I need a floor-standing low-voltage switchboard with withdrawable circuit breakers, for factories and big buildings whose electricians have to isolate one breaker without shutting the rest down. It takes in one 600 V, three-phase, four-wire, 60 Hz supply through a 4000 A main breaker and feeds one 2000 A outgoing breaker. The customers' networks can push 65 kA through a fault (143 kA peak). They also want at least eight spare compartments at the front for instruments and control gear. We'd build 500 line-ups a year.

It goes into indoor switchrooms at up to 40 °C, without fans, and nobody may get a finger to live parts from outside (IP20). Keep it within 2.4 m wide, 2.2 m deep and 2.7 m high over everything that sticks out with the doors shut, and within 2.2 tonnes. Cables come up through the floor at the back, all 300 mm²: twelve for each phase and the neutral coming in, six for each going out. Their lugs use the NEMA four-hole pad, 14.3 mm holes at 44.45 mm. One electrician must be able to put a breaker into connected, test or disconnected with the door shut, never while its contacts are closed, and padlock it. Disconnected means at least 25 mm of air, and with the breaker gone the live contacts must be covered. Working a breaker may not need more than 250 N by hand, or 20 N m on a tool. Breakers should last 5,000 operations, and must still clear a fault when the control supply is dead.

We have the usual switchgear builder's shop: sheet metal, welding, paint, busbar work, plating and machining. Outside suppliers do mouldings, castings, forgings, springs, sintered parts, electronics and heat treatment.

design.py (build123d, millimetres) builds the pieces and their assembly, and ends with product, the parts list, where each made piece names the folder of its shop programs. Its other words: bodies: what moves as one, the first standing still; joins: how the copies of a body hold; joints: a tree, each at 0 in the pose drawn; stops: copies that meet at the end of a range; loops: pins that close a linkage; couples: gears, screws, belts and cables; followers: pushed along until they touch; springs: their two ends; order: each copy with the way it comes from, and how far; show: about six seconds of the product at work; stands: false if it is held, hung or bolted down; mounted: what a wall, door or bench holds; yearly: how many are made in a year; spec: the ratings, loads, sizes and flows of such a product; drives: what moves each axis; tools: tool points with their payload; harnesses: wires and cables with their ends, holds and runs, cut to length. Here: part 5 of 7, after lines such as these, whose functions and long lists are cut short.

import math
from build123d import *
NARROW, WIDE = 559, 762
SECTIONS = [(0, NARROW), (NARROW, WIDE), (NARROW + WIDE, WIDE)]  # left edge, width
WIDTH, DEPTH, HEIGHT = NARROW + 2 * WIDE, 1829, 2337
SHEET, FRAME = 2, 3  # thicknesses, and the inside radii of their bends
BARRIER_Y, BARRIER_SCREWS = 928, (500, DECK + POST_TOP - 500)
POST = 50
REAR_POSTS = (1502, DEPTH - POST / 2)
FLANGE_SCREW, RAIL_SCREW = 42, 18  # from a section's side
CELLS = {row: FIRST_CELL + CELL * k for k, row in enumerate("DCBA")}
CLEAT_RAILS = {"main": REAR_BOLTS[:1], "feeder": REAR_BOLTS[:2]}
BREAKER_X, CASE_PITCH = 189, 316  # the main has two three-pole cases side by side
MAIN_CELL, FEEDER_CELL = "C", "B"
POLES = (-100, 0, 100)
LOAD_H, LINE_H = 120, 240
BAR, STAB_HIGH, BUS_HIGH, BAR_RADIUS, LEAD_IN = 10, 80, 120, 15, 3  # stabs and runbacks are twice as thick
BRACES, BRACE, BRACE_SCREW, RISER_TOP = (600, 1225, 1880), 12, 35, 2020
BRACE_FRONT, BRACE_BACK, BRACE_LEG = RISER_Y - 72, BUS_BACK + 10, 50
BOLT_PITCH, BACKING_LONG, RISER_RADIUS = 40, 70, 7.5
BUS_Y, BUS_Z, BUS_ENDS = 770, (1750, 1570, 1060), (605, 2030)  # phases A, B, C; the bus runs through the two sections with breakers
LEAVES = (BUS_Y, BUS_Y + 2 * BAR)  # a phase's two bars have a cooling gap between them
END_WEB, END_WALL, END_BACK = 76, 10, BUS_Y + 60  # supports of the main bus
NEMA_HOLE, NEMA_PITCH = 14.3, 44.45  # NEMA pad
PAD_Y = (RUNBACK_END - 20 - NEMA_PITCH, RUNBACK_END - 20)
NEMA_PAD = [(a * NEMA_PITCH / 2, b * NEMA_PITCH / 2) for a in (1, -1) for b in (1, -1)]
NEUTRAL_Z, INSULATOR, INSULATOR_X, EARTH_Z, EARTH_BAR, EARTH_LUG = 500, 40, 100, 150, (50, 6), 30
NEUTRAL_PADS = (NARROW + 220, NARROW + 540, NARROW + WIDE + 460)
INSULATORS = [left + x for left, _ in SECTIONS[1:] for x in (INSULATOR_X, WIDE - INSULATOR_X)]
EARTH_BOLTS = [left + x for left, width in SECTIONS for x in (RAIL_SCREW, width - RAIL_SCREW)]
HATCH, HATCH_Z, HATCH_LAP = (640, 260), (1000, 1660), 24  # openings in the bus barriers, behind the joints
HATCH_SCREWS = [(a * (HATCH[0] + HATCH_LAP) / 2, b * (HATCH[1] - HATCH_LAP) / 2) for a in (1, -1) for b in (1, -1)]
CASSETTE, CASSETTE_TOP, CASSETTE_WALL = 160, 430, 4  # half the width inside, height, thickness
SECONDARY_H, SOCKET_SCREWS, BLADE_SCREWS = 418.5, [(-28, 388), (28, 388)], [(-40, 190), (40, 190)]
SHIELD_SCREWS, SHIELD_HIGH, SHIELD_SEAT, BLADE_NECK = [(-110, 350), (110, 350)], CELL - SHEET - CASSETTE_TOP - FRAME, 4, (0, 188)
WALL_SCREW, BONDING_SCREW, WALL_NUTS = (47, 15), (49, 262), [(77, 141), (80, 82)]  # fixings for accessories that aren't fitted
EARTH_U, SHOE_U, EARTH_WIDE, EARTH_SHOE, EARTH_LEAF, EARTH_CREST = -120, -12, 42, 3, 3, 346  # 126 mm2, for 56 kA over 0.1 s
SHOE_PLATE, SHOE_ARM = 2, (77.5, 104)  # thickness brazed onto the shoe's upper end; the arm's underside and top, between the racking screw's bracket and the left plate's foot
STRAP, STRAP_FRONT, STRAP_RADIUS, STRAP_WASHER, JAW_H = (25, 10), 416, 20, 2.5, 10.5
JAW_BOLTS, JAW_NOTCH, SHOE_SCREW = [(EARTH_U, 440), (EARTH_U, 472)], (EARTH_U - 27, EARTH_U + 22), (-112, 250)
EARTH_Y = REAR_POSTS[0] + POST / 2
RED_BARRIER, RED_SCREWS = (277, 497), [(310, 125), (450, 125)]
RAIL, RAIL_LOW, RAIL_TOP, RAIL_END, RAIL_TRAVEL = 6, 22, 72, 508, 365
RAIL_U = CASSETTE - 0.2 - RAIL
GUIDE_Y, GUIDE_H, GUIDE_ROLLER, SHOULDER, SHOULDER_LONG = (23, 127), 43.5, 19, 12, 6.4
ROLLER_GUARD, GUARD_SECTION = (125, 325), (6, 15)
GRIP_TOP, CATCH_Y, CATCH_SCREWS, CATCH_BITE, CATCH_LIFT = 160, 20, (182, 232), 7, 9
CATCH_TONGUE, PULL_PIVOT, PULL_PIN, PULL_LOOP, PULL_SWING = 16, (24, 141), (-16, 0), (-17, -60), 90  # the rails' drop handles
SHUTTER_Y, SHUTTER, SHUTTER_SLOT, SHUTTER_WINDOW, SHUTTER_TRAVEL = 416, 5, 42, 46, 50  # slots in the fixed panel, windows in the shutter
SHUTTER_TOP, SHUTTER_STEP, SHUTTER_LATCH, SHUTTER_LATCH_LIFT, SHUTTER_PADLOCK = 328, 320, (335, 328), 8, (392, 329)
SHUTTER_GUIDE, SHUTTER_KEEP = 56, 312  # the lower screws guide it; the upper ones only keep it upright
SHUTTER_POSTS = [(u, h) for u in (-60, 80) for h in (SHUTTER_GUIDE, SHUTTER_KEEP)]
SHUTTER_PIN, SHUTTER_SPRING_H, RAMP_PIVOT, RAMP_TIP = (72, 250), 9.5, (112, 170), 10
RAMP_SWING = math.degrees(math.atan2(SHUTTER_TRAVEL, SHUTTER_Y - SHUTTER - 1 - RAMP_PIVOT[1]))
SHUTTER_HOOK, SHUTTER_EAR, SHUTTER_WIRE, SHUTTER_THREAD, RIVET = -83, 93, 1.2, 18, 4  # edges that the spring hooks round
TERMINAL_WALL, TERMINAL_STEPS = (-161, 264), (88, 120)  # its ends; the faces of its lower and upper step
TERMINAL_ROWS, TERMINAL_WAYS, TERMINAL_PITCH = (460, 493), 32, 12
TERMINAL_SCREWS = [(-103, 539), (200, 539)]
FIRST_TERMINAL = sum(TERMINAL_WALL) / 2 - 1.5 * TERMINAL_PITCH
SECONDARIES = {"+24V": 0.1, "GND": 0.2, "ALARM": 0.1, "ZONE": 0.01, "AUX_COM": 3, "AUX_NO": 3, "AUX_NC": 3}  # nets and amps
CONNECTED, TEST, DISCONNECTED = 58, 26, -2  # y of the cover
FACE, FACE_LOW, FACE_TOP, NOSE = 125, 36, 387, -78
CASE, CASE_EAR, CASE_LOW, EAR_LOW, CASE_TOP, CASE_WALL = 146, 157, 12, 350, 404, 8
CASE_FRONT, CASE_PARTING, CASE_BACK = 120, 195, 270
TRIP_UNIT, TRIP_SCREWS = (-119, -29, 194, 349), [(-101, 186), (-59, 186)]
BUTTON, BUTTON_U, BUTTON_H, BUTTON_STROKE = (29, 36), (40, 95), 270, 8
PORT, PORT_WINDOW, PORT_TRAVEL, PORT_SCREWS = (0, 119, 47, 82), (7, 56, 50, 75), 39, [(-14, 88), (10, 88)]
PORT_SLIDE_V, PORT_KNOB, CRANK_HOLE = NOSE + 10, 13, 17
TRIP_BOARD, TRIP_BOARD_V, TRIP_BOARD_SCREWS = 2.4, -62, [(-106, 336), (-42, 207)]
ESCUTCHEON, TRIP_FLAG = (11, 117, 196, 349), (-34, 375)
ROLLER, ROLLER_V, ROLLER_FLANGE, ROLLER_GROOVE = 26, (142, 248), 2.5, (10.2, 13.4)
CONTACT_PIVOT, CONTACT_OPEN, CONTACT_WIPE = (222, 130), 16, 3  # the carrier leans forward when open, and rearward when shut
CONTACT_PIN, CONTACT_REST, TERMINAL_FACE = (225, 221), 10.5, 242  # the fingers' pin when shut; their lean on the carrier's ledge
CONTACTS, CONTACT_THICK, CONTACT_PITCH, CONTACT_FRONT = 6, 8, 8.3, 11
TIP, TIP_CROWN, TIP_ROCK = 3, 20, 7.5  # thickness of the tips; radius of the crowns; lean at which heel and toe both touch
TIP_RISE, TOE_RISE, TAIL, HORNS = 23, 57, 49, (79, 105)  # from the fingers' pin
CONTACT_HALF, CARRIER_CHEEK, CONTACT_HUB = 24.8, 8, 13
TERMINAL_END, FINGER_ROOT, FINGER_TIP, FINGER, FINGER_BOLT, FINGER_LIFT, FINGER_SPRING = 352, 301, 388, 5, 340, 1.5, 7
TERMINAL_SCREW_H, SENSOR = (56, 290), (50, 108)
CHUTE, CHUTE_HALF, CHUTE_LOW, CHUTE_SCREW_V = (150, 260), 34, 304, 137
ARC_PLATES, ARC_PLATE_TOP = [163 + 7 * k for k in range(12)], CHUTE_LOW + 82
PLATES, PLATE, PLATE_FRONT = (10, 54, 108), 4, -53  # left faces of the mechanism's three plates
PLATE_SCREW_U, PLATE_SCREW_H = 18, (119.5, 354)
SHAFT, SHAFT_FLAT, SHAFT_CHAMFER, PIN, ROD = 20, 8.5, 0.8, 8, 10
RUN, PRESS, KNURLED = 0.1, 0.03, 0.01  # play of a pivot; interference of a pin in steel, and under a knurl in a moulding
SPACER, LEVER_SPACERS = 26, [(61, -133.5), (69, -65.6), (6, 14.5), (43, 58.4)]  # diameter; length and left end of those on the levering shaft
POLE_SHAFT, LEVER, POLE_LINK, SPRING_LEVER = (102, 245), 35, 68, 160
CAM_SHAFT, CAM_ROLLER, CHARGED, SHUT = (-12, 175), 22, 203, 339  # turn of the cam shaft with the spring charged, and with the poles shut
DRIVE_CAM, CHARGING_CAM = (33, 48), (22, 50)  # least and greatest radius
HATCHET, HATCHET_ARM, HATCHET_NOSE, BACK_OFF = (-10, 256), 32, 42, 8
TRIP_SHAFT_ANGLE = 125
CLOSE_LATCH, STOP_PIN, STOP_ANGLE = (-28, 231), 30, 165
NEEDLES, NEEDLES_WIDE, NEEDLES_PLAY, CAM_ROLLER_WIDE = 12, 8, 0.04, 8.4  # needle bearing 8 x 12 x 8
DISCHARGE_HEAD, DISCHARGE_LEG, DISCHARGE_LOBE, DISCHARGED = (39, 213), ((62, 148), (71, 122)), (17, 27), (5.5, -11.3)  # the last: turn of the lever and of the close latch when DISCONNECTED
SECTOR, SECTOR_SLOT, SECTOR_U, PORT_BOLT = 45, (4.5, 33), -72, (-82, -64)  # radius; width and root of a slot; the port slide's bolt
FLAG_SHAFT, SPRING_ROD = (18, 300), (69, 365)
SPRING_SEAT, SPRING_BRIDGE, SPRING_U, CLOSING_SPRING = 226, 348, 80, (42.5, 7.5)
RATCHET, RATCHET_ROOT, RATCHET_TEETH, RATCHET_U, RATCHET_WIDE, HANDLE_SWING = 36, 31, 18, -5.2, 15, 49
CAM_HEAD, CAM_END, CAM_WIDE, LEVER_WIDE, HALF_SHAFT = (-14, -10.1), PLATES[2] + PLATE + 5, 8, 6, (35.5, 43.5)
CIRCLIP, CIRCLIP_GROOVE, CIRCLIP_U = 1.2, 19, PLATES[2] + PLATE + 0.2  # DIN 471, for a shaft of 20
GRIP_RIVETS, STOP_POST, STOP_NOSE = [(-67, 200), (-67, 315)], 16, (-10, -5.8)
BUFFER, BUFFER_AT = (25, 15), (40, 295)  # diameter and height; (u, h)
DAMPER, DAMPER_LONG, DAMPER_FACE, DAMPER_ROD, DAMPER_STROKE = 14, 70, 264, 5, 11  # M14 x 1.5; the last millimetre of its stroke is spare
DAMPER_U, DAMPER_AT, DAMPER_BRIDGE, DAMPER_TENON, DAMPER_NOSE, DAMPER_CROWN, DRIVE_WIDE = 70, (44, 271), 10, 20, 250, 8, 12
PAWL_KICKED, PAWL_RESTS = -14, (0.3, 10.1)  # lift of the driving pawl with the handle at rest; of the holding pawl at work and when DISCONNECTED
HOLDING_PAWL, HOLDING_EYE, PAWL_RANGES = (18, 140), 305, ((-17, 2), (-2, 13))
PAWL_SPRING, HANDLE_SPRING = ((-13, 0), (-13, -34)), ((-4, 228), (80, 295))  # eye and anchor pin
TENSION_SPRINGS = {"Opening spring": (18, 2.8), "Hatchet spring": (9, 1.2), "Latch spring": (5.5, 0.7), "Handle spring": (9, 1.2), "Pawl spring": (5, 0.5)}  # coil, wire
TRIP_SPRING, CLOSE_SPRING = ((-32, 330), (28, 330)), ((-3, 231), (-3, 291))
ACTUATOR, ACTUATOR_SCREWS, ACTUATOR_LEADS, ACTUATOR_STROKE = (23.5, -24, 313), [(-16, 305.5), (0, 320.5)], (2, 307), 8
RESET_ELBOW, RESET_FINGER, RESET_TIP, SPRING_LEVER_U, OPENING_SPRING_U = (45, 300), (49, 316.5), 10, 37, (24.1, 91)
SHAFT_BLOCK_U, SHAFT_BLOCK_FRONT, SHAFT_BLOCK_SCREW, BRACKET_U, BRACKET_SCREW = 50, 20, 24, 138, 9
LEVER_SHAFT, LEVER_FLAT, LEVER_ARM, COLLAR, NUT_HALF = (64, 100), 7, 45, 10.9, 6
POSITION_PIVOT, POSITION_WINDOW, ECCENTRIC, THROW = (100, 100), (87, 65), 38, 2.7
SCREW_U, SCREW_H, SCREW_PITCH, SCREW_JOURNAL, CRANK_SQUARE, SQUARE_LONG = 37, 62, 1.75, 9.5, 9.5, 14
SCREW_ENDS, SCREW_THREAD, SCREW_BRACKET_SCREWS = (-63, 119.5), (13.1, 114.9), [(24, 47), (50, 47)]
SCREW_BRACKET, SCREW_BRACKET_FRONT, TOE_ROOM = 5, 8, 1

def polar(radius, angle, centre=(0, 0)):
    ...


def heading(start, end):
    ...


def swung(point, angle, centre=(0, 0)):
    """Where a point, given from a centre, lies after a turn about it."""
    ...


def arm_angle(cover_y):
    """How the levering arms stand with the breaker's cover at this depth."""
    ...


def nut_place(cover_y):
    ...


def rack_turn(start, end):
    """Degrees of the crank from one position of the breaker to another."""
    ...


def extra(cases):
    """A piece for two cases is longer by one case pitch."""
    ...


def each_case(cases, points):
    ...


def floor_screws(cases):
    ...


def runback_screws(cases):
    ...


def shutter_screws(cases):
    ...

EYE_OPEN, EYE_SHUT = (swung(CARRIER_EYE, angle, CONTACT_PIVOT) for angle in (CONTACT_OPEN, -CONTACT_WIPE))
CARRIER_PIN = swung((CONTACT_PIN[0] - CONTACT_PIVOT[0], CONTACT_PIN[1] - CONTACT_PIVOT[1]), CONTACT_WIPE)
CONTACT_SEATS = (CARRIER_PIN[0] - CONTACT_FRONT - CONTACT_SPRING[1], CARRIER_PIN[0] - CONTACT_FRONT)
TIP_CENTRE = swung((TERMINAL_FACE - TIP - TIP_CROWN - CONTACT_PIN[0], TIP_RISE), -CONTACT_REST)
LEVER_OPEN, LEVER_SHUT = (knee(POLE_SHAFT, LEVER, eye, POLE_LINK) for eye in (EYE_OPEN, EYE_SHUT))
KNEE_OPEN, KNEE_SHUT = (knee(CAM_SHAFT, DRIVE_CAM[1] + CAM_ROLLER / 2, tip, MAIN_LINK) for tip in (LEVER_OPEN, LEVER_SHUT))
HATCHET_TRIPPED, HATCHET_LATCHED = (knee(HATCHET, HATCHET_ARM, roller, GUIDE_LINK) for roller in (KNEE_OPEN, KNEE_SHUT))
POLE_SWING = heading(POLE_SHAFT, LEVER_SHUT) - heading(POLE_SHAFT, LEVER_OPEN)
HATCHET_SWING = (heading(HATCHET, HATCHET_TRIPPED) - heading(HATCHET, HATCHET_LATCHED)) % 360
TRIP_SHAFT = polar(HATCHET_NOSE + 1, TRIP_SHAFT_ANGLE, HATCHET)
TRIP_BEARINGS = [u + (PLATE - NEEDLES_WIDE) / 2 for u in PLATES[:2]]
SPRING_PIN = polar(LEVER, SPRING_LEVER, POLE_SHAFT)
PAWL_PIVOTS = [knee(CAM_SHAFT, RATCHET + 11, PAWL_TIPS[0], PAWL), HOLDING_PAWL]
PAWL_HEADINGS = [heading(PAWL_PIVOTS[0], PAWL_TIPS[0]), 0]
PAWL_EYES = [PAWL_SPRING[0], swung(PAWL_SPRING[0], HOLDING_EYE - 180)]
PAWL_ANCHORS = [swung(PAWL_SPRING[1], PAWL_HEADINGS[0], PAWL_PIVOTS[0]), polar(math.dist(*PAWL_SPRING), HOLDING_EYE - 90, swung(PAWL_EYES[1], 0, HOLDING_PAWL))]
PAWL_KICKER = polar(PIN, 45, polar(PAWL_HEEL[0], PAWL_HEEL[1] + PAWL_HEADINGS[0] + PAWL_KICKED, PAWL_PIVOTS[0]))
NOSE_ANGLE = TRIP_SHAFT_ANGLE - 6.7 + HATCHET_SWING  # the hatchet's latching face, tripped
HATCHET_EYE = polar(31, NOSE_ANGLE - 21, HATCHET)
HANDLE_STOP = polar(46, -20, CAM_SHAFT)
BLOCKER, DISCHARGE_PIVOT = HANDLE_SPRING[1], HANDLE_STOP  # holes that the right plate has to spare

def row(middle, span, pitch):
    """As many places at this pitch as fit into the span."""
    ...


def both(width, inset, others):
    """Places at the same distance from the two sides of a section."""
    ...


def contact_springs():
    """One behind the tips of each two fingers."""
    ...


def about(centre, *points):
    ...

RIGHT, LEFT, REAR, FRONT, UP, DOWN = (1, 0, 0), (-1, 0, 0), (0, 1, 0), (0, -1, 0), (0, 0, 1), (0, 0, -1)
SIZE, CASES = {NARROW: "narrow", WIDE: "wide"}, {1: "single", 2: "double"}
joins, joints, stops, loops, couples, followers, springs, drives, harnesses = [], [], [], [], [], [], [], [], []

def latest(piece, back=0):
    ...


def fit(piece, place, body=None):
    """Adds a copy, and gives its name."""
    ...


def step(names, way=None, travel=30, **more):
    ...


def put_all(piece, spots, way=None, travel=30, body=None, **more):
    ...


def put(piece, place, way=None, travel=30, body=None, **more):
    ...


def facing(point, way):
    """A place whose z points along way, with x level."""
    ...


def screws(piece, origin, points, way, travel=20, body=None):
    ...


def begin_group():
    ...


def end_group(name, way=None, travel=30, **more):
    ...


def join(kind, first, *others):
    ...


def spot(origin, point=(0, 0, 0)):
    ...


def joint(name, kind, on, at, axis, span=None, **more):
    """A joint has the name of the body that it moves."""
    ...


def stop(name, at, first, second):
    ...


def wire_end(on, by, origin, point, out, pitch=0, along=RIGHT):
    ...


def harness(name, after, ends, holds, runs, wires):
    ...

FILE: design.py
def build_main_bus(feet):
    put_all("Bus support", [Pos(left + width, 0, 0) for left, width in SECTIONS[1:]], REAR, 40)
    seat, shared = Pos(0, BRACE_BACK, -BRACE_SCREW), [(left + width - FLANGE_SCREW, 0, z) for left, width in SECTIONS[1:] for z in BRACES[1:]]
    fixings = [(left + x, 0, z) for left, _ in SECTIONS[1:] for x, z in both(WIDE, FLANGE_SCREW, BRACES)]
    screws("Large frame screw", seat, [point for point in fixings if point not in shared], REAR)
    screws("Long frame screw", seat * Pos(0, END_WALL, 0), shared, REAR, 35)
    for phase, z in zip("CBA", reversed(BUS_Z)):
        for y in LEAVES:
            put(f"Main bar {phase}", Pos(0, y, z), RIGHT, WIDTH)
        taps = [x for x, level in feet if level == z]
        for piece, y, way in (("Bus spacer", LEAVES[1], DOWN), ("Backing plate", BUS_Y - BAR, UP)):
            put_all(piece, [facing((x, y, z), FRONT) * Rot(0, 0, 90) for x in taps], way, BUS_HIGH + 5)
        screws("Bus bolt", Pos(0, LEAVES[1] + BAR, z), [(x, 0, up * BOLT_PITCH / 2) for x in taps for up in (1, -1)], REAR, 55)


def bolt_lug(place, bolts_from):
    put("Cable lug", place, REAR, 120)
    put_all("Lug bolt", [place * facing((*hole, -2 * BAR), DOWN) for hole in NEMA_PAD], bolts_from, 36)


def build_cable_room():
    back = BARRIER_Y + SHEET
    for (left, width), kind, cell, cases in zip(SECTIONS, ("narrow", "main", "feeder"), (None, MAIN_CELL, FEEDER_CELL), (0, 2, 1)):
        here = Pos(left, 0, 0)
        begin_group()
        put(f"Bus barrier {kind}", here * Pos(0, BARRIER_Y, 0))
        if cases:
            screws("Neutral insulator", here, [(x, back, z) for x, z in both(width, INSULATOR_X, [NEUTRAL_Z])], REAR)
            screws("Tie bolt", here, [(x, BARRIER_Y, z) for x, z in both(width, INSULATOR_X, [NEUTRAL_Z])], FRONT, 25)
        end_group(f"{kind} barrier", path=[(0, 300, 0), (WIDTH - left, 0, 0)])
        screws("Frame screw", here, [(x, back, z) for x, z in both(width, RAIL_SCREW, BARRIER_SCREWS)], REAR, 60)
        if cases:
            origin = here * Pos(BREAKER_X, 0, CELLS[cell] + SHEET)
            put("Runback support" + " double" * (cases > 1), origin * Pos(0, back, 0), REAR, 220)
            screws("Sheet screw", origin, [(u, back + 6, h) for u, h in runback_screws(cases)], REAR)
            put_all("Bus hatch", [here * Pos(width / 2, back, z) for z in HATCH_Z], REAR)
            screws("Sheet screw", here, [(width / 2 + x, back + SHEET, level + z) for level in HATCH_Z for x, z in HATCH_SCREWS], REAR)
            for u, h in reversed(each_case(cases, [(u, LOAD_H) for u in POLES])):
                bolt_lug(origin * facing((u + BAR, sum(PAD_Y) / 2, h), RIGHT), LEFT)
    neutral = Pos(0, back + INSULATOR + 2 * BAR, NEUTRAL_Z)
    begin_group()
    put("Neutral bar", neutral * Pos(0, -2 * BAR, 0))
    put("Neutral bar", neutral * Pos(0, -BAR, 0), REAR)
    for x in NEUTRAL_PADS:
        bolt_lug(neutral * facing((x, 0, 0), REAR) * Rot(0, 0, 90), FRONT)
    end_group("neutral", path=[(0, 20, 0), (WIDTH, 0, 0)])
    screws("Neutral bolt", neutral, [(x, 0, 0) for x in INSULATORS], REAR, 40)
    for (left, _), levels in zip(SECTIONS[1:], CLEAT_RAILS.values()):
        here = Pos(left, REAR_POSTS[0] - POST / 2 - FRAME, 0)
        put_all("Cleat rail", [here * Pos(0, 0, z) for z in levels], path=[(0, -80, 0), (WIDTH - left, 0, 0)])
        screws("Large frame screw", here, [(x, 0, z) for x, z in both(WIDE, RAIL_SCREW, levels)], FRONT)
    earth = Pos(0, EARTH_Y, EARTH_Z)
    put("Earth bar", earth, RIGHT, WIDTH)
    screws("Large frame screw", earth, [(x, EARTH_BAR[1], 0) for x in EARTH_BOLTS], REAR)  # the posts are left bare of paint under the bar
    pad_x = SECTIONS[1][0] + WIDE / 2
    put("Earth lug", earth * facing((pad_x, 0, 0), FRONT), UP, 60)
    screws("Lug bolt", earth, [(pad_x + side * NEMA_PITCH / 2, EARTH_BAR[1], 0) for side in (-1, 1)], REAR, 36)


def build_earth_jaw(name, origin):
    """The strap comes in from the cable room; two bolts hold it, and the jaw's leaves, on the cell's floor."""
    put(f"Earth strap {name}", origin, REAR, DEPTH - STRAP_FRONT)
    foot, jaw, outside = Pos(origin.position.X + EARTH_U, EARTH_Y, EARTH_Z), origin * Pos(EARTH_U, 0, JAW_H), STRAP[1] / 2 + EARTH_LEAF
    screws("Joint bolt", foot, [(0, EARTH_BAR[1] + STRAP[1], 0)], REAR, 40)
    put("Tie nut", foot * facing((0, 0, 0), FRONT), path=[(0, -25, 0), (0, 0, -50), (0, 400, 0)])
    put_all("Strap washer", [origin * Pos(*bolt, 0) for bolt in JAW_BOLTS], RIGHT)
    put_all("Earth contact", [jaw, jaw * Rot(0, 180, 0)], FRONT, 80)
    screws("Joint bolt", origin, [(*bolt, JAW_H + outside) for bolt in JAW_BOLTS], UP, 36)
    put_all("Tie nut", [origin * facing((*bolt, -SHEET), DOWN) for bolt in JAW_BOLTS], path=[(0, 0, -200), (0, -520, 0)])


def terminal_end(block, origin, ways, level):
    """Wires in the upper or lower rear clamps of a cell's first control terminals."""
    return wire_end(block, "ferrule", origin, (FIRST_TERMINAL - (ways - 1) * TERMINAL_PITCH / 2, TERMINAL_STEPS[0] - 6, TERMINAL_ROWS[0] + level), REAR, TERMINAL_PITCH, LEFT)


def build_cassette(name, origin, cover_y, cases, door_first):
    """A cell's shutter, cassette, rails, arc shields and terminals; door_first is what must move before the rails come out."""
    kind, right = CASES[cases], CASSETTE + extra(cases)
    rails = f"{name} rails"
    build_earth_jaw(name, origin)
    racked_out = {f"{name} racking screw": rack_turn(cover_y, DISCONNECTED)} if cover_y != DISCONNECTED else {}
    shields = [origin * Pos(k * CASE_PITCH, 0, CASSETTE_TOP + FRAME) for k in range(cases)]
    put_all("Arc shield", shields, path=[(0, 0, -150), (0, -440, 0)])
    put_all("Sheet screw", [shield * facing((u, y, SHIELD_HIGH - SHIELD_SEAT), DOWN) for shield in shields for u, y in SHIELD_SCREWS], path=[(0, 0, -150), (0, -440, 0)])
    begin_group()
    wall = put("Terminal wall", origin)
    join("snap", wall, *screws("Terminal block", origin, [(sum(TERMINAL_WALL) / 2, y, h) for y, h in zip(TERMINAL_STEPS, TERMINAL_ROWS)], FRONT))
    end_group(f"{name} terminals", path=[(0, 0, -150), (0, -160, 0)])
    screws("Sheet screw", origin, [(u, TERMINAL_STEPS[1], h) for u, h in TERMINAL_SCREWS], FRONT)

    begin_group()
    floor = put(f"Cassette floor {kind}", origin)
    walls = put_all("Cassette wall", [origin * Pos(u, 0, 0) for u in (-CASSETTE - CASSETTE_WALL, right)], UP)
    join("weld", floor, *walls)
    for wall, guard in zip(walls, put_all("Roller guard", [origin * Pos(u, 0, 0) for u in (-CASSETTE, right - GUARD_SECTION[0])], UP, 350)):
        join("weld", wall, guard)
    screws("Frame screw", origin, [(right + CASSETTE_WALL, *point) for point in (WALL_SCREW, BONDING_SCREW)[:cases]], RIGHT)
    if cases > 1:
        join("weld", walls[1], *screws("Weld nut", origin, [(right + CASSETTE_WALL, *point) for point in WALL_NUTS], RIGHT))
    for piece in ("Cross frame", "Gas plate"):
        join("weld", put(f"{piece} {kind}", origin * Pos(0, 0, CASSETTE_TOP), UP), *walls)
    handles = {}
    for side, face, u, way in (("left", -CASSETTE, -RAIL_U - RAIL, RIGHT), ("right", right, RAIL_U + extra(cases), LEFT)):
        catch, handle, inside = f"{name} {side} catch", f"{name} {side} rail handle", face + way[0] * (CASSETTE - RAIL_U)
        begin_group()
        rail = put("Extension rail", origin * Pos(u, 0, 0), body=rails)
        grip = put("Rail handle", across(origin, inside + 3.2 * way[0] - RAIL / 2, PULL_PIVOT), way, body=handle)
        join("press", rail, *screws("Headed pin", origin, [(inside, *PULL_PIVOT)], way, body=rails))
        (lifter,) = screws("Pin 10", origin, [(inside - 3.8 * way[0], *swung(PULL_PIN, 0, PULL_PIVOT))], way, body=handle)
        join("press", grip, lifter)
        end_group(f"{name} {side} rail", way)
        bolt = put("Rail catch", origin * Pos(u, CATCH_Y, 0), way, body=catch)
        rollers = screws("Rail roller", origin, [(face, y, GUIDE_H) for y in GUIDE_Y], way)
        guides = screws("Rail screw", origin, [(face, CATCH_Y, h) for h in CATCH_SCREWS], way)
        joint(catch, "slide", "frame", spot(origin, (u + RAIL / 2, CATCH_Y, CATCH_SCREWS[0])), UP, [0, CATCH_LIFT], after=racked_out)
        stop(catch, 0, bolt, guides[1])
        stop(catch, CATCH_LIFT, bolt, guides[0])
        follow(catch, bolt, lifter, -1, rail)
        handles[handle] = spot(origin, (inside + 3.2 * way[0], *PULL_PIVOT))
        for end in (0, PULL_SWING):
            stop(handle, end, lifter, rail)
    put("Shutter panel" + " double" * (cases > 1), origin * Pos(0, SHUTTER_Y, 0), REAR, 100)
    end_group(f"{name} cassette", path=[(5, 0, 0), (0, -540, 0)])
    screws("Floor screw", origin, [(u, y, FRAME) for u, y in floor_screws(cases)], UP)  # the cell's floor is left bare of paint under the cassette and the jaw
    blade = put("Secondary blade", origin, path=[(0, 0, -10), (0, -220, 0)])
    for u, y in each_case(cases, BLADE_SCREWS):
        put("Frame screw", shields[0] * Pos(u, y, 3), path=[(0, 0, 40), (TERMINAL_WALL[1] + 20 - u, 0, 0), (0, -230, 0)])
    ends = {"blade": wire_end(blade, "lead", origin, (*BLADE_NECK, CASSETTE_TOP + 8), UP, 3, LEFT), "block": terminal_end(latest("Terminal block", 1), origin, len(SECONDARIES), -3)}
    wires = [[net, f"blade.{k}", f"block.{k}", "AWG18 grey", amps] for k, (net, amps) in enumerate(SECONDARIES.items(), 1)]
    harness(f"{name} secondaries", latest("Frame screw"), ends, {}, [["blade", 125, "block"]], wires)
    if cases > 1:
        put("Red barrier", shields[0], path=[(0, 0, 30), (0, -170, 0)])
        put_all("Frame screw", [shields[0] * Pos(u, y, 4) for u, y in RED_SCREWS], path=[(0, 0, 65), (0, -200, 0)])
    joint(rails, "slide", "frame", spot(origin, (-RAIL_U, GUIDE_Y[0], GUIDE_H)), FRONT, [0, RAIL_TRAVEL], after={**racked_out, **door_first, **dict.fromkeys(handles, PULL_SWING)})
    stop(rails, 0, rail, rollers[0])
    stop(rails, RAIL_TRAVEL, rail, rollers[1])
    for handle, at in handles.items():
        joint(handle, "hinge", rails, at, LEFT, [0, PULL_SWING], holds_by="hand", after={**racked_out, **door_first})
    build_shutter(name, origin, cases, cover_y == DISCONNECTED)


def build_shutter(name, origin, cases, shut):
    slide, lever, latch = f"{name} shutter", f"{name} shutter ramp", f"{name} shutter latch"
    moved, swing, wall = SHUTTER_TRAVEL * shut, RAMP_SWING * shut, CASSETTE + extra(cases)
    plate = put(f"Shutter {CASES[cases]}", origin * Pos(-moved, SHUTTER_Y - 0.2, 0), body=slide, path=[(moved - 62, 0, 0), (0, -10, 0), (0, 0, 60), (0, -430, 0)])
    guides = screws("Shutter screw", origin, [(u, SHUTTER_Y, h) for u, h in shutter_screws(cases)], FRONT)
    ends = [(u, SHUTTER_Y, SHUTTER_SPRING_H) for u in (SHUTTER_HOOK + SHUTTER_WIRE / 2, SHUTTER_EAR - moved - SHUTTER_WIRE / 2)]
    spring = put("Shutter spring" + " shut" * shut, origin * facing(ends[0], RIGHT), FRONT, 15, slide)
    springs.append({"copy": spring, "from": ["frame", spot(origin, ends[0])], "to": [slide, spot(origin, ends[1])]})
    put("Shutter ramp", origin * Pos(*RAMP_PIVOT, FRAME + RUN) * Rot(0, 0, swing), body=lever, path=[(*polar(-20, 90 + swing), 0), (0, 0, 30)])
    join("press", latest(f"Cassette floor {CASES[cases]}"), *screws("Headed pin", origin, [(*RAMP_PIVOT, FRAME)], UP))
    put("Shutter latch", across(origin, RAIL_U + extra(cases), SHUTTER_LATCH, SHUTTER_LATCH_LIFT), LEFT, body=latch)
    screws("Rail screw", origin, [(wall, *SHUTTER_LATCH)], LEFT)
    joint(lever, "hinge", "frame", spot(origin, (*RAMP_PIVOT, FRAME + RAIL / 2)), UP, [-swing, RAMP_SWING - swing])
    joint(slide, "slide", "frame", spot(origin, (SHUTTER_POSTS[0][0], SHUTTER_Y - 3, SHUTTER_GUIDE)), LEFT, [-moved, SHUTTER_TRAVEL - moved])
    pivot(latch, "frame", origin, wall - RAIL / 2, SHUTTER_LATCH, [-SHUTTER_LATCH_LIFT - 2, 2])
    stop(slide, SHUTTER_TRAVEL - moved, plate, guides[0])


def across(origin, u, point, angle=0):
    """The place of a flat piece: its pivot at (v, h), its left face at u."""
    return origin * Location(Plane((u, *point), x_dir=(0, *polar(1, angle)), z_dir=RIGHT))


def pivot(name, on, origin, u, point, span=None, **more):
    joint(name, "hinge", on, spot(origin, (u, *point)), RIGHT, span, **more)


def loop(first, second, origin, u, point, along=None):
    slotted = {} if along is None else {"type": "slot", "along": (0, *polar(1, along))}
    loops.append({"between": [first, second], "at": spot(origin, (u, *point)), "axis": RIGHT, **slotted})


def follow(name, first, second, toward, *others):
    followers.append({"joint": name, "between": [first, second, *others], "toward": toward})


def hook_spring(piece, origin, u, ends, moving, fixed, anchor=PIN, stretch=0):
    """A tension spring is hooked in by hand, from an eye to an anchor; stretch: how far its lever has drawn it out from rest."""
    way, (_, wire) = heading(*ends), TENSION_SPRINGS[piece]
    start, end = polar((PIN + wire) / 2, way, ends[0]), polar(-(anchor + wire) / 2, way, ends[1])
    spring = fit(piece, origin * facing((u, *polar(stretch / 2, way, start)), (0, *polar(1, way))), fixed)
    springs.append({"copy": spring, "from": [moving, spot(origin, (u, *start))], "to": [fixed, spot(origin, (u, *end))]})
    return [spring]


def build_pole(tag, here, case, shaft, spring):
    """Terminals, fingers, shunt, carrier and link go into the case's back half; the finger clusters go on behind it."""
    carrier, contact, pole_link = f"{tag} carrier", f"{tag} contact", f"{tag} link"
    begin_group()
    terminal = put("Line terminal", here, body=case)
    fixed, arcing = (put(piece, here * facing((0, TERMINAL_FACE, CONTACT_PIN[1] + rise), FRONT), FRONT, body=case) for piece, rise in (("Contact tip", TIP_RISE), ("Arcing tip", TOE_RISE)))
    join("solder", terminal, fixed, arcing)  # the tips are silver-brazed by induction
    end_group(f"{tag} line side", FRONT, 180)
    leaning = here * Pos(0, *CONTACT_PIVOT) * Rot(CONTACT_OPEN, 0, 0)
    forward = (0, *polar(-1, CONTACT_OPEN))
    pins = [leaning * Pos(u, *CARRIER_PIN) for u in row(0, 2 * CONTACT_HALF, CONTACT_PITCH)]
    begin_group()
    fingers, tips = [], []
    for k, pin in enumerate(pins):
        fingers.append(put("Arcing contact" if abs(2 * k + 1 - CONTACTS) == 1 else "Moving contact", pin, RIGHT if k else None, body=contact))
        tips.append(put("Finger tip", pin * Pos(0, *TIP_CENTRE) * Rot(TIP_ROCK - CONTACT_REST, 0, 0), REAR, body=contact))
        join("solder", fingers[k], tips[k])
    shunt = [fit("Contact shunt", here, case), *(fit("Shunt end", pin, contact) for pin in pins)]
    step(shunt, forward)
    for end, seat in zip(shunt, [put("Load terminal", here, REAR, 80, case), *fingers]):
        join("solder", end, seat)  # silver-brazed like the tips
    coils = put_all(spring, [leaning * facing((u, CONTACT_SEATS[0], h), REAR) for u, h in contact_springs()], forward, body=carrier)
    holder = put("Contact carrier", leaning, forward, 60, carrier)
    for piece, point in (("Contact pin", (0, 0)), ("Finger pin", CARRIER_PIN)):
        join("press", holder, put(piece, across(leaning, -30, point), RIGHT, 65, carrier))
    put("Pole link", across(here, -4, EYE_OPEN, heading(EYE_OPEN, LEVER_OPEN)), FRONT, body=pole_link)
    join("press", holder, put("Carrier pin", across(here, -11, EYE_OPEN), RIGHT, body=carrier))
    end_group(f"{tag} load side", FRONT, 180)
    screws("Terminal screw", here, [(0, CASE_BACK, h) for h in TERMINAL_SCREW_H], REAR, 25, case)
    put("Current sensor", here * Pos(0, 0, LOAD_H), REAR, 100, case)
    outside = BAR + FINGER_LIFT + FINGER
    for turn in (0, 180):
        put_all("Finger comb", [here * Pos(0, 0, h) * Rot(0, turn, 0) for h in (LOAD_H, LINE_H)], REAR, 60, case)
    for piece, u, way, travel in (("Finger spring", outside, RIGHT, 15), ("Finger bolt", -outside, RIGHT, 55), ("Finger nut", -outside, LEFT, 15)):
        screws(piece, here, [(u, FINGER_BOLT, h) for h in (LOAD_H, LINE_H)], way, travel, case)
    pivot(carrier, case, here, 0, CONTACT_PIVOT)
    pivot(pole_link, carrier, here, 0, EYE_OPEN)
    loop(pole_link, shaft, here, 0, LEVER_OPEN)
    pivot(contact, carrier, leaning, 0, CARRIER_PIN, [0, CONTACT_REST + CONTACT_WIPE + 1])
    follow(contact, tips[2], fixed, -1, arcing)
    for copy, (u, h) in zip(coils, contact_springs()):
        seats = [spot(leaning, (u, v, h)) for v in CONTACT_SEATS]
        springs.append({"copy": copy, "from": [carrier, seats[0]], "to": [contact, seats[1]]})


def build_case(name, number, here, case, shaft, spring):
    """Three poles between two case halves, with their arc chutes; gives the back half."""
    back = put("Case back", here, RIGHT if number else None, body=case)
    for phase, u in zip("ABC", POLES):
        build_pole(f"{name} {phase}{number + 1}", here * Pos(u, 0, 0), case, shaft, spring)
    put("Case front", here, FRONT, 140, case)
    for phase, u in zip("ABC", POLES):
        begin_group()
        chute = put("Arc chute", here * Pos(u, 0, 0), body=case)
        put("Arc baffle", here * Pos(u, 0, 0), DOWN, 110, case)
        join("press", chute, *put_all("Arc plate", [here * Pos(u, v, CHUTE_LOW + 2) for v in ARC_PLATES], DOWN, 90, case))
        end_group(f"{name} {phase}{number + 1} chute", UP, 110)
    screws("Mechanism screw", here, [(u, CHUTE_SCREW_V, CASE_TOP + 5) for u in POLES], UP, body=case)
    return back

def build_mechanism(name, here, cover_y, cases, case, shaft):
    """The stored-energy mechanism is stacked from its left plate to its right one."""
    cam, handle, plunger, hatchet = f"{name} cam shaft", f"{name} handle", f"{name} plunger", f"{name} hatchet"
    toggle, guide, trip, close, flag = f"{name} main link", f"{name} guide link", f"{name} trip shaft", f"{name} close latch", f"{name} flag"
    closing = {f"{name} close button": BUTTON_STROKE, cam: CHARGED + 8, hatchet: -HATCHET_SWING}

    def stack(piece, u, point, body, angle=0, way=RIGHT):
        return put(piece, across(here, u, point, angle), way, 140, body)

    def anchor(length, u, point, way, body, travel=30):
        return put(f"Anchor pin {length}", here * facing((u, *point), way), way, travel, body)

    def add_plate(k):
        plate = put("Mechanism plate", here * Pos(PLATES[k], 0, 0), RIGHT if k else None, 80, case)
        if k == 0:
            join("weld", plate, stack("Stop post", 0, HANDLE_STOP, case, way=LEFT))
        join("press", plate, stack("Cam bush", PLATES[k], CAM_SHAFT, case))
        if k < len(TRIP_BEARINGS):
            join("press", plate, stack("Needle bearing", TRIP_BEARINGS[k], TRIP_SHAFT, case))
        return plate

    def add_roller(u, point, body):
        roller = stack("Cam roller", u, point, body)
        join("press", roller, stack("Needle bearing", u + (CAM_ROLLER_WIDE - NEEDLES_WIDE) / 2, point, body))
        return roller

    def add_pawl(k, title, piece, lift, plate, face, way, on):
        body, u, centre = f"{name} {title} pawl", face + 3.2 * way[0], PAWL_PIVOTS[k]
        eye, at_work = (swung(PAWL_EYES[k], PAWL_HEADINGS[k] + angle, centre) for angle in (lift, 0))
        copy = stack(piece, u - LEVER_WIDE / 2, centre, body, PAWL_HEADINGS[k] + lift, way)
        join("press", plate, put("Headed pin", here * facing((face, *centre), way), way, body=on), anchor(10, u, PAWL_ANCHORS[k], way, on))
        step(hook_spring("Pawl spring", here, u, (eye, PAWL_ANCHORS[k]), body, on, stretch=math.dist(eye, at_work)), way)
        pivot(body, on, here, u, centre, [end - lift for end in PAWL_RANGES[k]])
        return body, copy

    (buffer,) = screws("Opening buffer", here, [(BUFFER_AT[0], CASE_FRONT, BUFFER_AT[1])], FRONT, body=case)

    # Charging handle and ratchet
    begin_group()
    left = add_plate(0)
    kicker = stack("Pin 20", -3, PAWL_KICKER, case, way=LEFT)
    join("press", left, kicker, anchor(24, -8, HANDLE_SPRING[1], LEFT, case))
    add_pawl(1, "holding", "Holding pawl", PAWL_RESTS[cover_y == DISCONNECTED], left, PLATES[0], LEFT, case)
    begin_group()
    axle = put("Cam shaft", across(here, 0, CAM_SHAFT), body=cam)
    arm = stack("Handle arm", -10, CAM_SHAFT, handle)
    put("Handle grip", here, FRONT, body=handle)
    screws("Rivet", here, [(-3.5, *point) for point in GRIP_RIVETS], RIGHT, body=handle)
    driving = add_pawl(0, "driving", "Pawl", PAWL_KICKED, arm, -6, RIGHT, handle)
    ratchet = stack("Ratchet wheel", RATCHET_U, CAM_SHAFT, cam)
    end_group(cam, LEFT, 140)
    pivot(handle, case, here, -8, CAM_SHAFT, [0, HANDLE_SWING])
    pivot(cam, case, here, PLATES[1], CAM_SHAFT, after={f"{name} close button": BUTTON_STROKE})
    for end in (0, HANDLE_SWING):
        stop(handle, end, arm, latest("Stop post"))
    follow(*driving, ratchet, 1, kicker)

    # Trip shaft and its actuator
    release = f"{name} trip actuator"
    actuator = [fit("Trip actuator", here * Pos(*ACTUATOR), case), fit("Trip plunger", here * Pos(*ACTUATOR), release)]
    step(actuator, RIGHT)
    screws("Actuator screw", here, [(PLATES[0], *point) for point in ACTUATOR_SCREWS], LEFT, 40, case)
    half_shaft = stack("Trip shaft", 0, TRIP_SHAFT, trip, TRIP_SHAFT_ANGLE - 29)
    paddle = stack("Trip paddle", 26, TRIP_SHAFT, trip)
    join("press", half_shaft, paddle)
    join("press", left, anchor(24, 29, TRIP_SPRING[1], RIGHT, case))
    step(hook_spring("Latch spring", here, 29, TRIP_SPRING, trip, case), RIGHT)
    joint(release, "slide", case, spot(here, ACTUATOR), FRONT, [0, ACTUATOR_STROKE], after={**closing, shaft: POLE_SWING})
    drives.append({"joint": release, "by": actuator, "rated": 50, "peak": 60, "speed": 1000, "brake": False})

    # Toggle and trip latch
    spacers = [stack("Spacer 9", PLATES[0] + PLATE + 0.2, CAM_SHAFT, cam)]
    drive_cam = stack("Drive cam", 23.5, CAM_SHAFT, cam)
    spacers.append(stack("Spacer 22", 23.5 + CAM_WIDE + 0.2, CAM_SHAFT, cam))
    put("Cross shaft", across(here, 0, SPRING_ROD), RIGHT, body=case)
    begin_group()
    lie = heading(KNEE_OPEN, LEVER_OPEN)
    links = [put("Main link", across(here, 20.3, KNEE_OPEN, lie), body=toggle)]
    knee_pin = stack("Pin 20", 19.7, KNEE_OPEN, toggle)
    add_roller(23.45, KNEE_OPEN, toggle)
    stack("Guide link", 32, KNEE_OPEN, guide, heading(KNEE_OPEN, HATCHET_TRIPPED))
    links.append(stack("Main link", 36.1, KNEE_OPEN, toggle, lie))
    join("press", knee_pin, *links)
    hatchet_pin = stack("Pin 10", 32, HATCHET_TRIPPED, hatchet)
    join("press", stack("Hatchet", 36.2, HATCHET, hatchet, NOSE_ANGLE), hatchet_pin, stack("Cross shaft", 0, HATCHET, hatchet))
    end_group(f"{name} toggle", RIGHT, 140)
    join("press", stack("Cross shaft", 0, FLAG_SHAFT, flag), stack("Contact flag", 34.2, FLAG_SHAFT, flag))
    step(hook_spring("Hatchet spring", here, 41, (HATCHET_EYE, SPRING_ROD), hatchet, case, ROD), RIGHT)
    add_plate(1)
    pivot(shaft, case, here, 30, POLE_SHAFT, [0, POLE_SWING], after=closing)
    pivot(toggle, shaft, here, 30, LEVER_OPEN)
    pivot(hatchet, case, here, 39, HATCHET, [-HATCHET_SWING, 0], after={cam: CHARGED, shaft: 0, f"{name} open button": BUTTON_STROKE})
    pivot(guide, toggle, here, 34, KNEE_OPEN)
    loop(guide, hatchet, here, 34, HATCHET_TRIPPED)
    pivot(trip, case, here, 34, TRIP_SHAFT, [0, 27])
    pivot(flag, case, here, 34, FLAG_SHAFT)
    loop(flag, shaft, here, 35, SPRING_PIN, heading(FLAG_SHAFT, SPRING_PIN))

    # Closing spring and close latch
    follower_at = (CAM_SHAFT[0], CAM_SHAFT[1] + CHARGING_CAM[0] + CAM_ROLLER / 2)
    seat = here * Pos(SPRING_U, CAM_SHAFT[0], SPRING_SEAT)
    begin_group()
    cheeks = [put("Plunger plate", across(here, SPRING_U - 8.4, CAM_SHAFT), body=plunger)]
    roller_pin = stack("Pin 16", SPRING_U - 8, follower_at, plunger)
    lifter = add_roller(SPRING_U - CAM_ROLLER_WIDE / 2, follower_at, plunger)
    charging_cam = stack("Charging cam", SPRING_U - 4, CAM_SHAFT, cam)
    cheeks.append(stack("Plunger plate", SPRING_U + 4.4, CAM_SHAFT, plunger))
    join("press", roller_pin, *cheeks)
    put("Spring seat", seat, UP, 130, plunger)
    put("Charge flag", seat * Pos(0, 0, PLATE), UP, 130, plunger)
    spring = put("Closing spring", seat * Pos(0, 0, PLATE + 1.5), UP, 130, case)
    put("Spring bridge", seat * Pos(0, 0, SPRING_BRIDGE - SPRING_SEAT), UP, body=case)
    end_group(plunger, RIGHT, 80)
    springs.append({"copy": spring, "from": [plunger, spot(seat, (0, 0, PLATE + 1.5))], "to": [case, spot(seat, (0, 0, SPRING_BRIDGE - SPRING_SEAT))]})
    spacers.append(stack("Spacer 5", SPRING_U + 4.4 + PLATE + 0.05, CAM_SHAFT, cam))  # the plunger's plates keep the charging cam in place
    begin_group()
    stop_arm = put("Stop arm", across(here, 93.5, CAM_SHAFT), body=cam)
    join("press", stop_arm, stack("Pin 14", 93.5, polar(STOP_PIN, STOP_ANGLE - CHARGED, CAM_SHAFT), cam))
    end_group(f"{name} stop arm", RIGHT, 140)
    spacers.append(stack("Spacer 8", 93.5 + LEVER_WIDE + 0.3, CAM_SHAFT, cam))
    join("glue", axle, ratchet, drive_cam, charging_cam, stop_arm, *spacers)
    damper, upright = f"{name} damper", here * Pos(DAMPER_U, DAMPER_AT[0], 0)
    begin_group()
    put("Damper bridge", upright * Pos(0, 0, DAMPER_AT[1] - DAMPER_BRIDGE / 2), body=case)
    step([fit("Damper", upright, case), fit("Damper rod", upright, damper)], UP)
    end_group(damper, RIGHT, 80)
    joint(damper, "slide", case, spot(upright, (0, 0, DAMPER_FACE)), DOWN, [0, DAMPER_STROKE])
    begin_group()
    right = add_plate(2)
    blocker, discharge = f"{name} close blocker", f"{name} discharge lever"
    lift, let_go = DISCHARGED if cover_y == DISCONNECTED else (0, 0)
    latch = stack("Close latch", PLATES[2] - 6.2, CLOSE_LATCH, close, let_go, LEFT)
    stack("Close blocker", PLATES[2] - 6.2, BLOCKER, blocker, way=LEFT)
    stack("Discharge lever", PLATES[2] - 6.2, DISCHARGE_PIVOT, discharge, lift, LEFT)
    pins = screws("Headed pin", here, [(PLATES[2], *point) for point in (CLOSE_LATCH, BLOCKER, DISCHARGE_PIVOT)], LEFT, body=case)
    join("press", right, *pins, anchor(10, PLATES[2] - 3.2, CLOSE_SPRING[1], LEFT, case), anchor(24, OPENING_SPRING_U[1], SPRING_ROD, LEFT, case))
    eye = swung(*about(CLOSE_LATCH, CLOSE_SPRING[0]), let_go, CLOSE_LATCH)
    step(hook_spring("Latch spring", here, PLATES[2] - 3.2, (eye, CLOSE_SPRING[1]), close, case, stretch=math.dist(eye, CLOSE_SPRING[0])), LEFT)
    end_group(close, RIGHT)
    join("snap", axle, put("Circlip", across(here, CIRCLIP_U, CAM_SHAFT), RIGHT, body=cam))
    joint(plunger, "slide", case, spot(seat), UP, [0, CHARGING_CAM[1] - CHARGING_CAM[0]])
    follow(plunger, lifter, charging_cam, -1)
    pivot(close, case, here, PLATES[2] - 3, CLOSE_LATCH, [-14 - let_go, -let_go])
    pivot(blocker, case, here, PLATES[2] - 3, BLOCKER, [-3, 17])
    pivot(discharge, case, here, PLATES[2] - 3, DISCHARGE_PIVOT, [-1 - lift, 7 - lift])

    # Pole shaft, straightened after its levers are welded on
    poles = [k * CASE_PITCH + u for k in range(cases) for u in POLES]
    hang, levers = heading(POLE_SHAFT, LEVER_OPEN), []
    inner = [(23.7, "Drive lever", hang), (SPRING_LEVER_U, "Spring lever", SPRING_LEVER), (DAMPER_U - DRIVE_WIDE / 2, "Damper lever", 0)]
    begin_group()
    bar = put(f"Pole shaft {CASES[cases]}", across(here, 0, POLE_SHAFT), body=shaft)
    for u, piece, angle in sorted([(u - 10.3, "Pole lever", hang) for u in poles] + inner):
        lever = put(piece, across(here, u, POLE_SHAFT, angle), RIGHT, 140 + extra(cases) - u, shaft)
        join("weld", bar, lever)
        if angle == SPRING_LEVER:
            spring_lever = lever
        elif piece == "Pole lever":
            levers.append((u, lever))
        elif piece == "Damper lever":
            join("press", lever, anchor(24, OPENING_SPRING_U[1], SPRING_PIN, RIGHT, shaft))
            follow(damper, latest("Damper rod"), lever, 1)
    end_group(shaft, REAR, 130, turn={"at": spot(here, (0, *POLE_SHAFT)), "axis": RIGHT, "angle": 15})
    join("press", put("Pin 20", across(here, 19.7, LEVER_OPEN), RIGHT, 42, toggle), *links)
    join("press", spring_lever, anchor(24, OPENING_SPRING_U[0], SPRING_PIN, LEFT, shaft, 40))
    step(hook_spring("Handle spring", here, -8, HANDLE_SPRING, handle, case), LEFT)
    stop(shaft, 0, spring_lever, buffer)
    end_group(f"{name} mechanism", FRONT, 80)
    begin_group()
    shoe = put("Earth shoe", here, body=case)
    join("solder", shoe, put("Shoe plate", here, FRONT, body=case))
    end_group(f"{name} earth shoe", DOWN, 130)
    screws("Shoe screw", here, [(*SHOE_SCREW, CASE_LOW - EARTH_SHOE)], DOWN, body=case)
    screws("Mechanism screw", here, [(u + PLATE_SCREW_U, CASE_FRONT - PLATE - (EARTH_SHOE + SHOE_PLATE) * (u == PLATES[0]), PLATE_SCREW_H[0]) for u in PLATES], FRONT, 220, case)
    put_all("Mechanism screw", [here * facing((u + PLATE_SCREW_U, CASE_FRONT - PLATE, PLATE_SCREW_H[1]), FRONT) for u in PLATES], body=case, path=[(0, -25, 0), (0, 0, 80)])
    for u in OPENING_SPRING_U:
        step(hook_spring("Opening spring", here, u, (SPRING_PIN, SPRING_ROD), shaft, case, ROD), UP, 150, turn={"at": spot(here, (0, *SPRING_PIN)), "axis": LEFT, "angle": 13})
    for u, lever in levers:
        join("press", lever, put("Pin 14", across(here, u, LEVER_OPEN), LEFT, 16, shaft))
    return paddle, actuator[1], latch


def build_racking(name, here, cover_y, cases, case):
    """Screw, nut, forks, position flag and the levering arms that pull in the breaker."""
    rails, shaft, nut, screw = f"{name} rails", f"{name} levering shaft", f"{name} racking nut", f"{name} racking screw"
    lean, nut_v = arm_angle(cover_y), nut_place(cover_y)
    flag, droop = f"{name} position flag", heading(polar(THROW, lean - 90, LEVER_SHAFT), POSITION_PIVOT)
    pointer = put("Position flag", across(here, PLATES[1] - 6.2, POSITION_PIVOT, droop), FRONT, 180, flag)
    join("press", latest("Mechanism plate", 1), put("Headed pin", here * facing((PLATES[1], *POSITION_PIVOT), LEFT), LEFT, 15, case))

    def along(v):
        return here * facing((SCREW_U, v, SCREW_H), REAR)

    begin_group()
    join("weld", put("Screw bracket", here, body=case), put("Lock hasp", here, FRONT, body=case))
    collars = put_all("Thrust collar", [along(SCREW_THREAD[0]), along(SCREW_THREAD[1] - COLLAR)], UP, 40, screw)
    runner = put("Racking nut", along(nut_v), UP, 40, nut)
    spindle = put("Racking screw", along(0), FRONT, 120, screw)
    join("glue", spindle, *collars)
    forks = [put("Levering fork", across(here, SCREW_U + u, LEVER_SHAFT, lean), way, body=shaft) for u, way in ((-16, LEFT), (10, RIGHT))]
    end_group(screw, DOWN, 120)
    for u, h in SCREW_BRACKET_SCREWS:
        screws("Mechanism screw", here, [(u, CASE_FRONT - SCREW_BRACKET, h)], FRONT, 22, case)
    pivot(flag, case, here, PLATES[1] - 3, POSITION_PIVOT, [-4 - droop, 4 - droop])
    follow(flag, pointer, forks[1], 1)
    brackets = [here * Pos(-BRACKET_U, *LEVER_SHAFT), here * Pos(BRACKET_U + CASE_PITCH, *LEVER_SHAFT) * Rot(0, 180, 0)][:cases]
    for bracket in brackets:
        put("Shaft bracket", bracket, FRONT, body=case)
        screws("Mechanism screw", bracket, [(PLATE_SCREW_U, CASE_FRONT - PLATE - LEVER_SHAFT[0], up * BRACKET_SCREW) for up in (1, -1)], FRONT, body=case)
    sector = put("Position sector", across(here, SECTOR_U, LEVER_SHAFT, lean), FRONT, body=shaft)
    cam = put("Discharge cam", across(here, PLATES[2] - 6.2, LEVER_SHAFT, lean), DOWN, 120, shaft)
    lifter = put("Pawl cam", across(here, PLATES[0] - 6.2, LEVER_SHAFT, lean), LEFT, body=shaft)
    spacers = [put(f"Spacer {length}", across(here, u, LEVER_SHAFT), FRONT, body=shaft) for length, u in LEVER_SPACERS]
    bar = put(f"Levering shaft {CASES[cases]}", across(here, 0, LEVER_SHAFT, lean), LEFT, 320 + extra(cases), shaft)
    join("glue", bar, *forks, sector, cam, lifter, *spacers)
    follow(f"{name} holding pawl", latest("Holding pawl"), latest("Ratchet wheel"), -1, lifter)
    follow(f"{name} discharge lever", latest("Discharge lever"), cam, -1)
    tip = polar(LEVER_ARM, lean, LEVER_SHAFT)
    for u, pin_u, way in ((-CASE - 7, -CASE - 13, LEFT), (CASE + 1 + extra(cases), CASE + 1 + extra(cases), RIGHT)):
        join("press", put("Levering arm", across(here, u, LEVER_SHAFT, lean), way, body=shaft), bar, put("Arm pin", across(here, pin_u, tip), way, body=shaft))
    ends = [rack_turn(cover_y, y) for y in (DISCONNECTED, CONNECTED)]
    port_open = {f"{name} open button": BUTTON_STROKE, f"{name} port slide": PORT_TRAVEL}
    joint(case, "slide", rails, spot(here, (-RAIL_U, ROLLER_V[0], RAIL_TOP)), REAR, [DISCONNECTED - cover_y, CONNECTED - cover_y], lifts_off=True, after=port_open)
    pivot(shaft, case, here, SCREW_U, LEVER_SHAFT)
    joint(nut, "slide", case, spot(along(nut_v)), REAR, [end * SCREW_PITCH / 360 for end in ends])
    joint(screw, "hinge", case, spot(along(LEVER_SHAFT[0])), FRONT, ends, after=port_open)
    couples.append({"follows": nut, "drive": screw, "ratio": SCREW_PITCH / 360, "between": [runner, spindle]})
    loop(shaft, nut, here, SCREW_U + 13, (nut_v, SCREW_H), lean)
    loop(rails, shaft, here, -RAIL_U - 3, tip, 90)
    for end, collar in zip(ends, collars):
        stop(nut, end * SCREW_PITCH / 360, runner, collar)


def build_cover(name, here, case):
    """The face with its buttons, trip unit and crank port; gives the buttons."""
    port, buttons = f"{name} port slide", []
    begin_group()
    cover = put("Breaker cover", here, body=case)
    join("glue", cover, put("Escutcheon", here * Pos(0, NOSE, 0), FRONT, body=case))
    join("snap", cover, put("Trip plug", here * facing((TRIP_FLAG[0], NOSE, TRIP_FLAG[1]), FRONT), FRONT, body=case))
    for k, (title, u) in enumerate(zip(("Open button", "Close button"), BUTTON_U)):
        body = f"{name} {title.lower()}"
        buttons.append(put(title, here * Pos(u, 0, BUTTON_H), REAR, body=body))
        joint(body, "slide", case, spot(here, (u, NOSE + 8, BUTTON_H)), REAR, [0, BUTTON_STROKE], holds_by="hand")
        stop(body, 0, buttons[k], cover)
        stop(body, BUTTON_STROKE, buttons[k], latest("Mechanism plate", 1 - k))
    put("Trip unit housing", here, REAR, body=case)
    put("Keypad", here, REAR, 50, case)
    screws("Plastic screw", here, [(u, NOSE, h) for u, h in TRIP_SCREWS], FRONT, body=case)
    put("Trip unit board", here * facing((0, TRIP_BOARD_V + TRIP_BOARD, 0), FRONT), REAR, 40, case)
    screws("Plastic screw", here, [(u, TRIP_BOARD_V + TRIP_BOARD, h) for u, h in TRIP_BOARD_SCREWS], REAR, 40, case)
    begin_group()
    slide = put("Port slide", here * Pos(0, PORT_SLIDE_V, 0), body=port)
    join("weld", slide, put("Port knob", here * facing((PORT_KNOB, PORT_SLIDE_V + 2.5, SCREW_H), FRONT), FRONT, body=port))
    end_group(port, REAR)
    screws("Short screw", here, [(u, NOSE + 11.7, h) for u, h in PORT_SCREWS], REAR, body=case)
    joint(port, "slide", case, spot(here, (0, NOSE + 11, PORT_SCREWS[0][1])), RIGHT, [0, PORT_TRAVEL], after={f"{name} open button": BUTTON_STROKE})
    for end in (0, PORT_TRAVEL):
        stop(port, end, slide, cover)
    end_group(f"{name} cover", FRONT, 220)
    return buttons
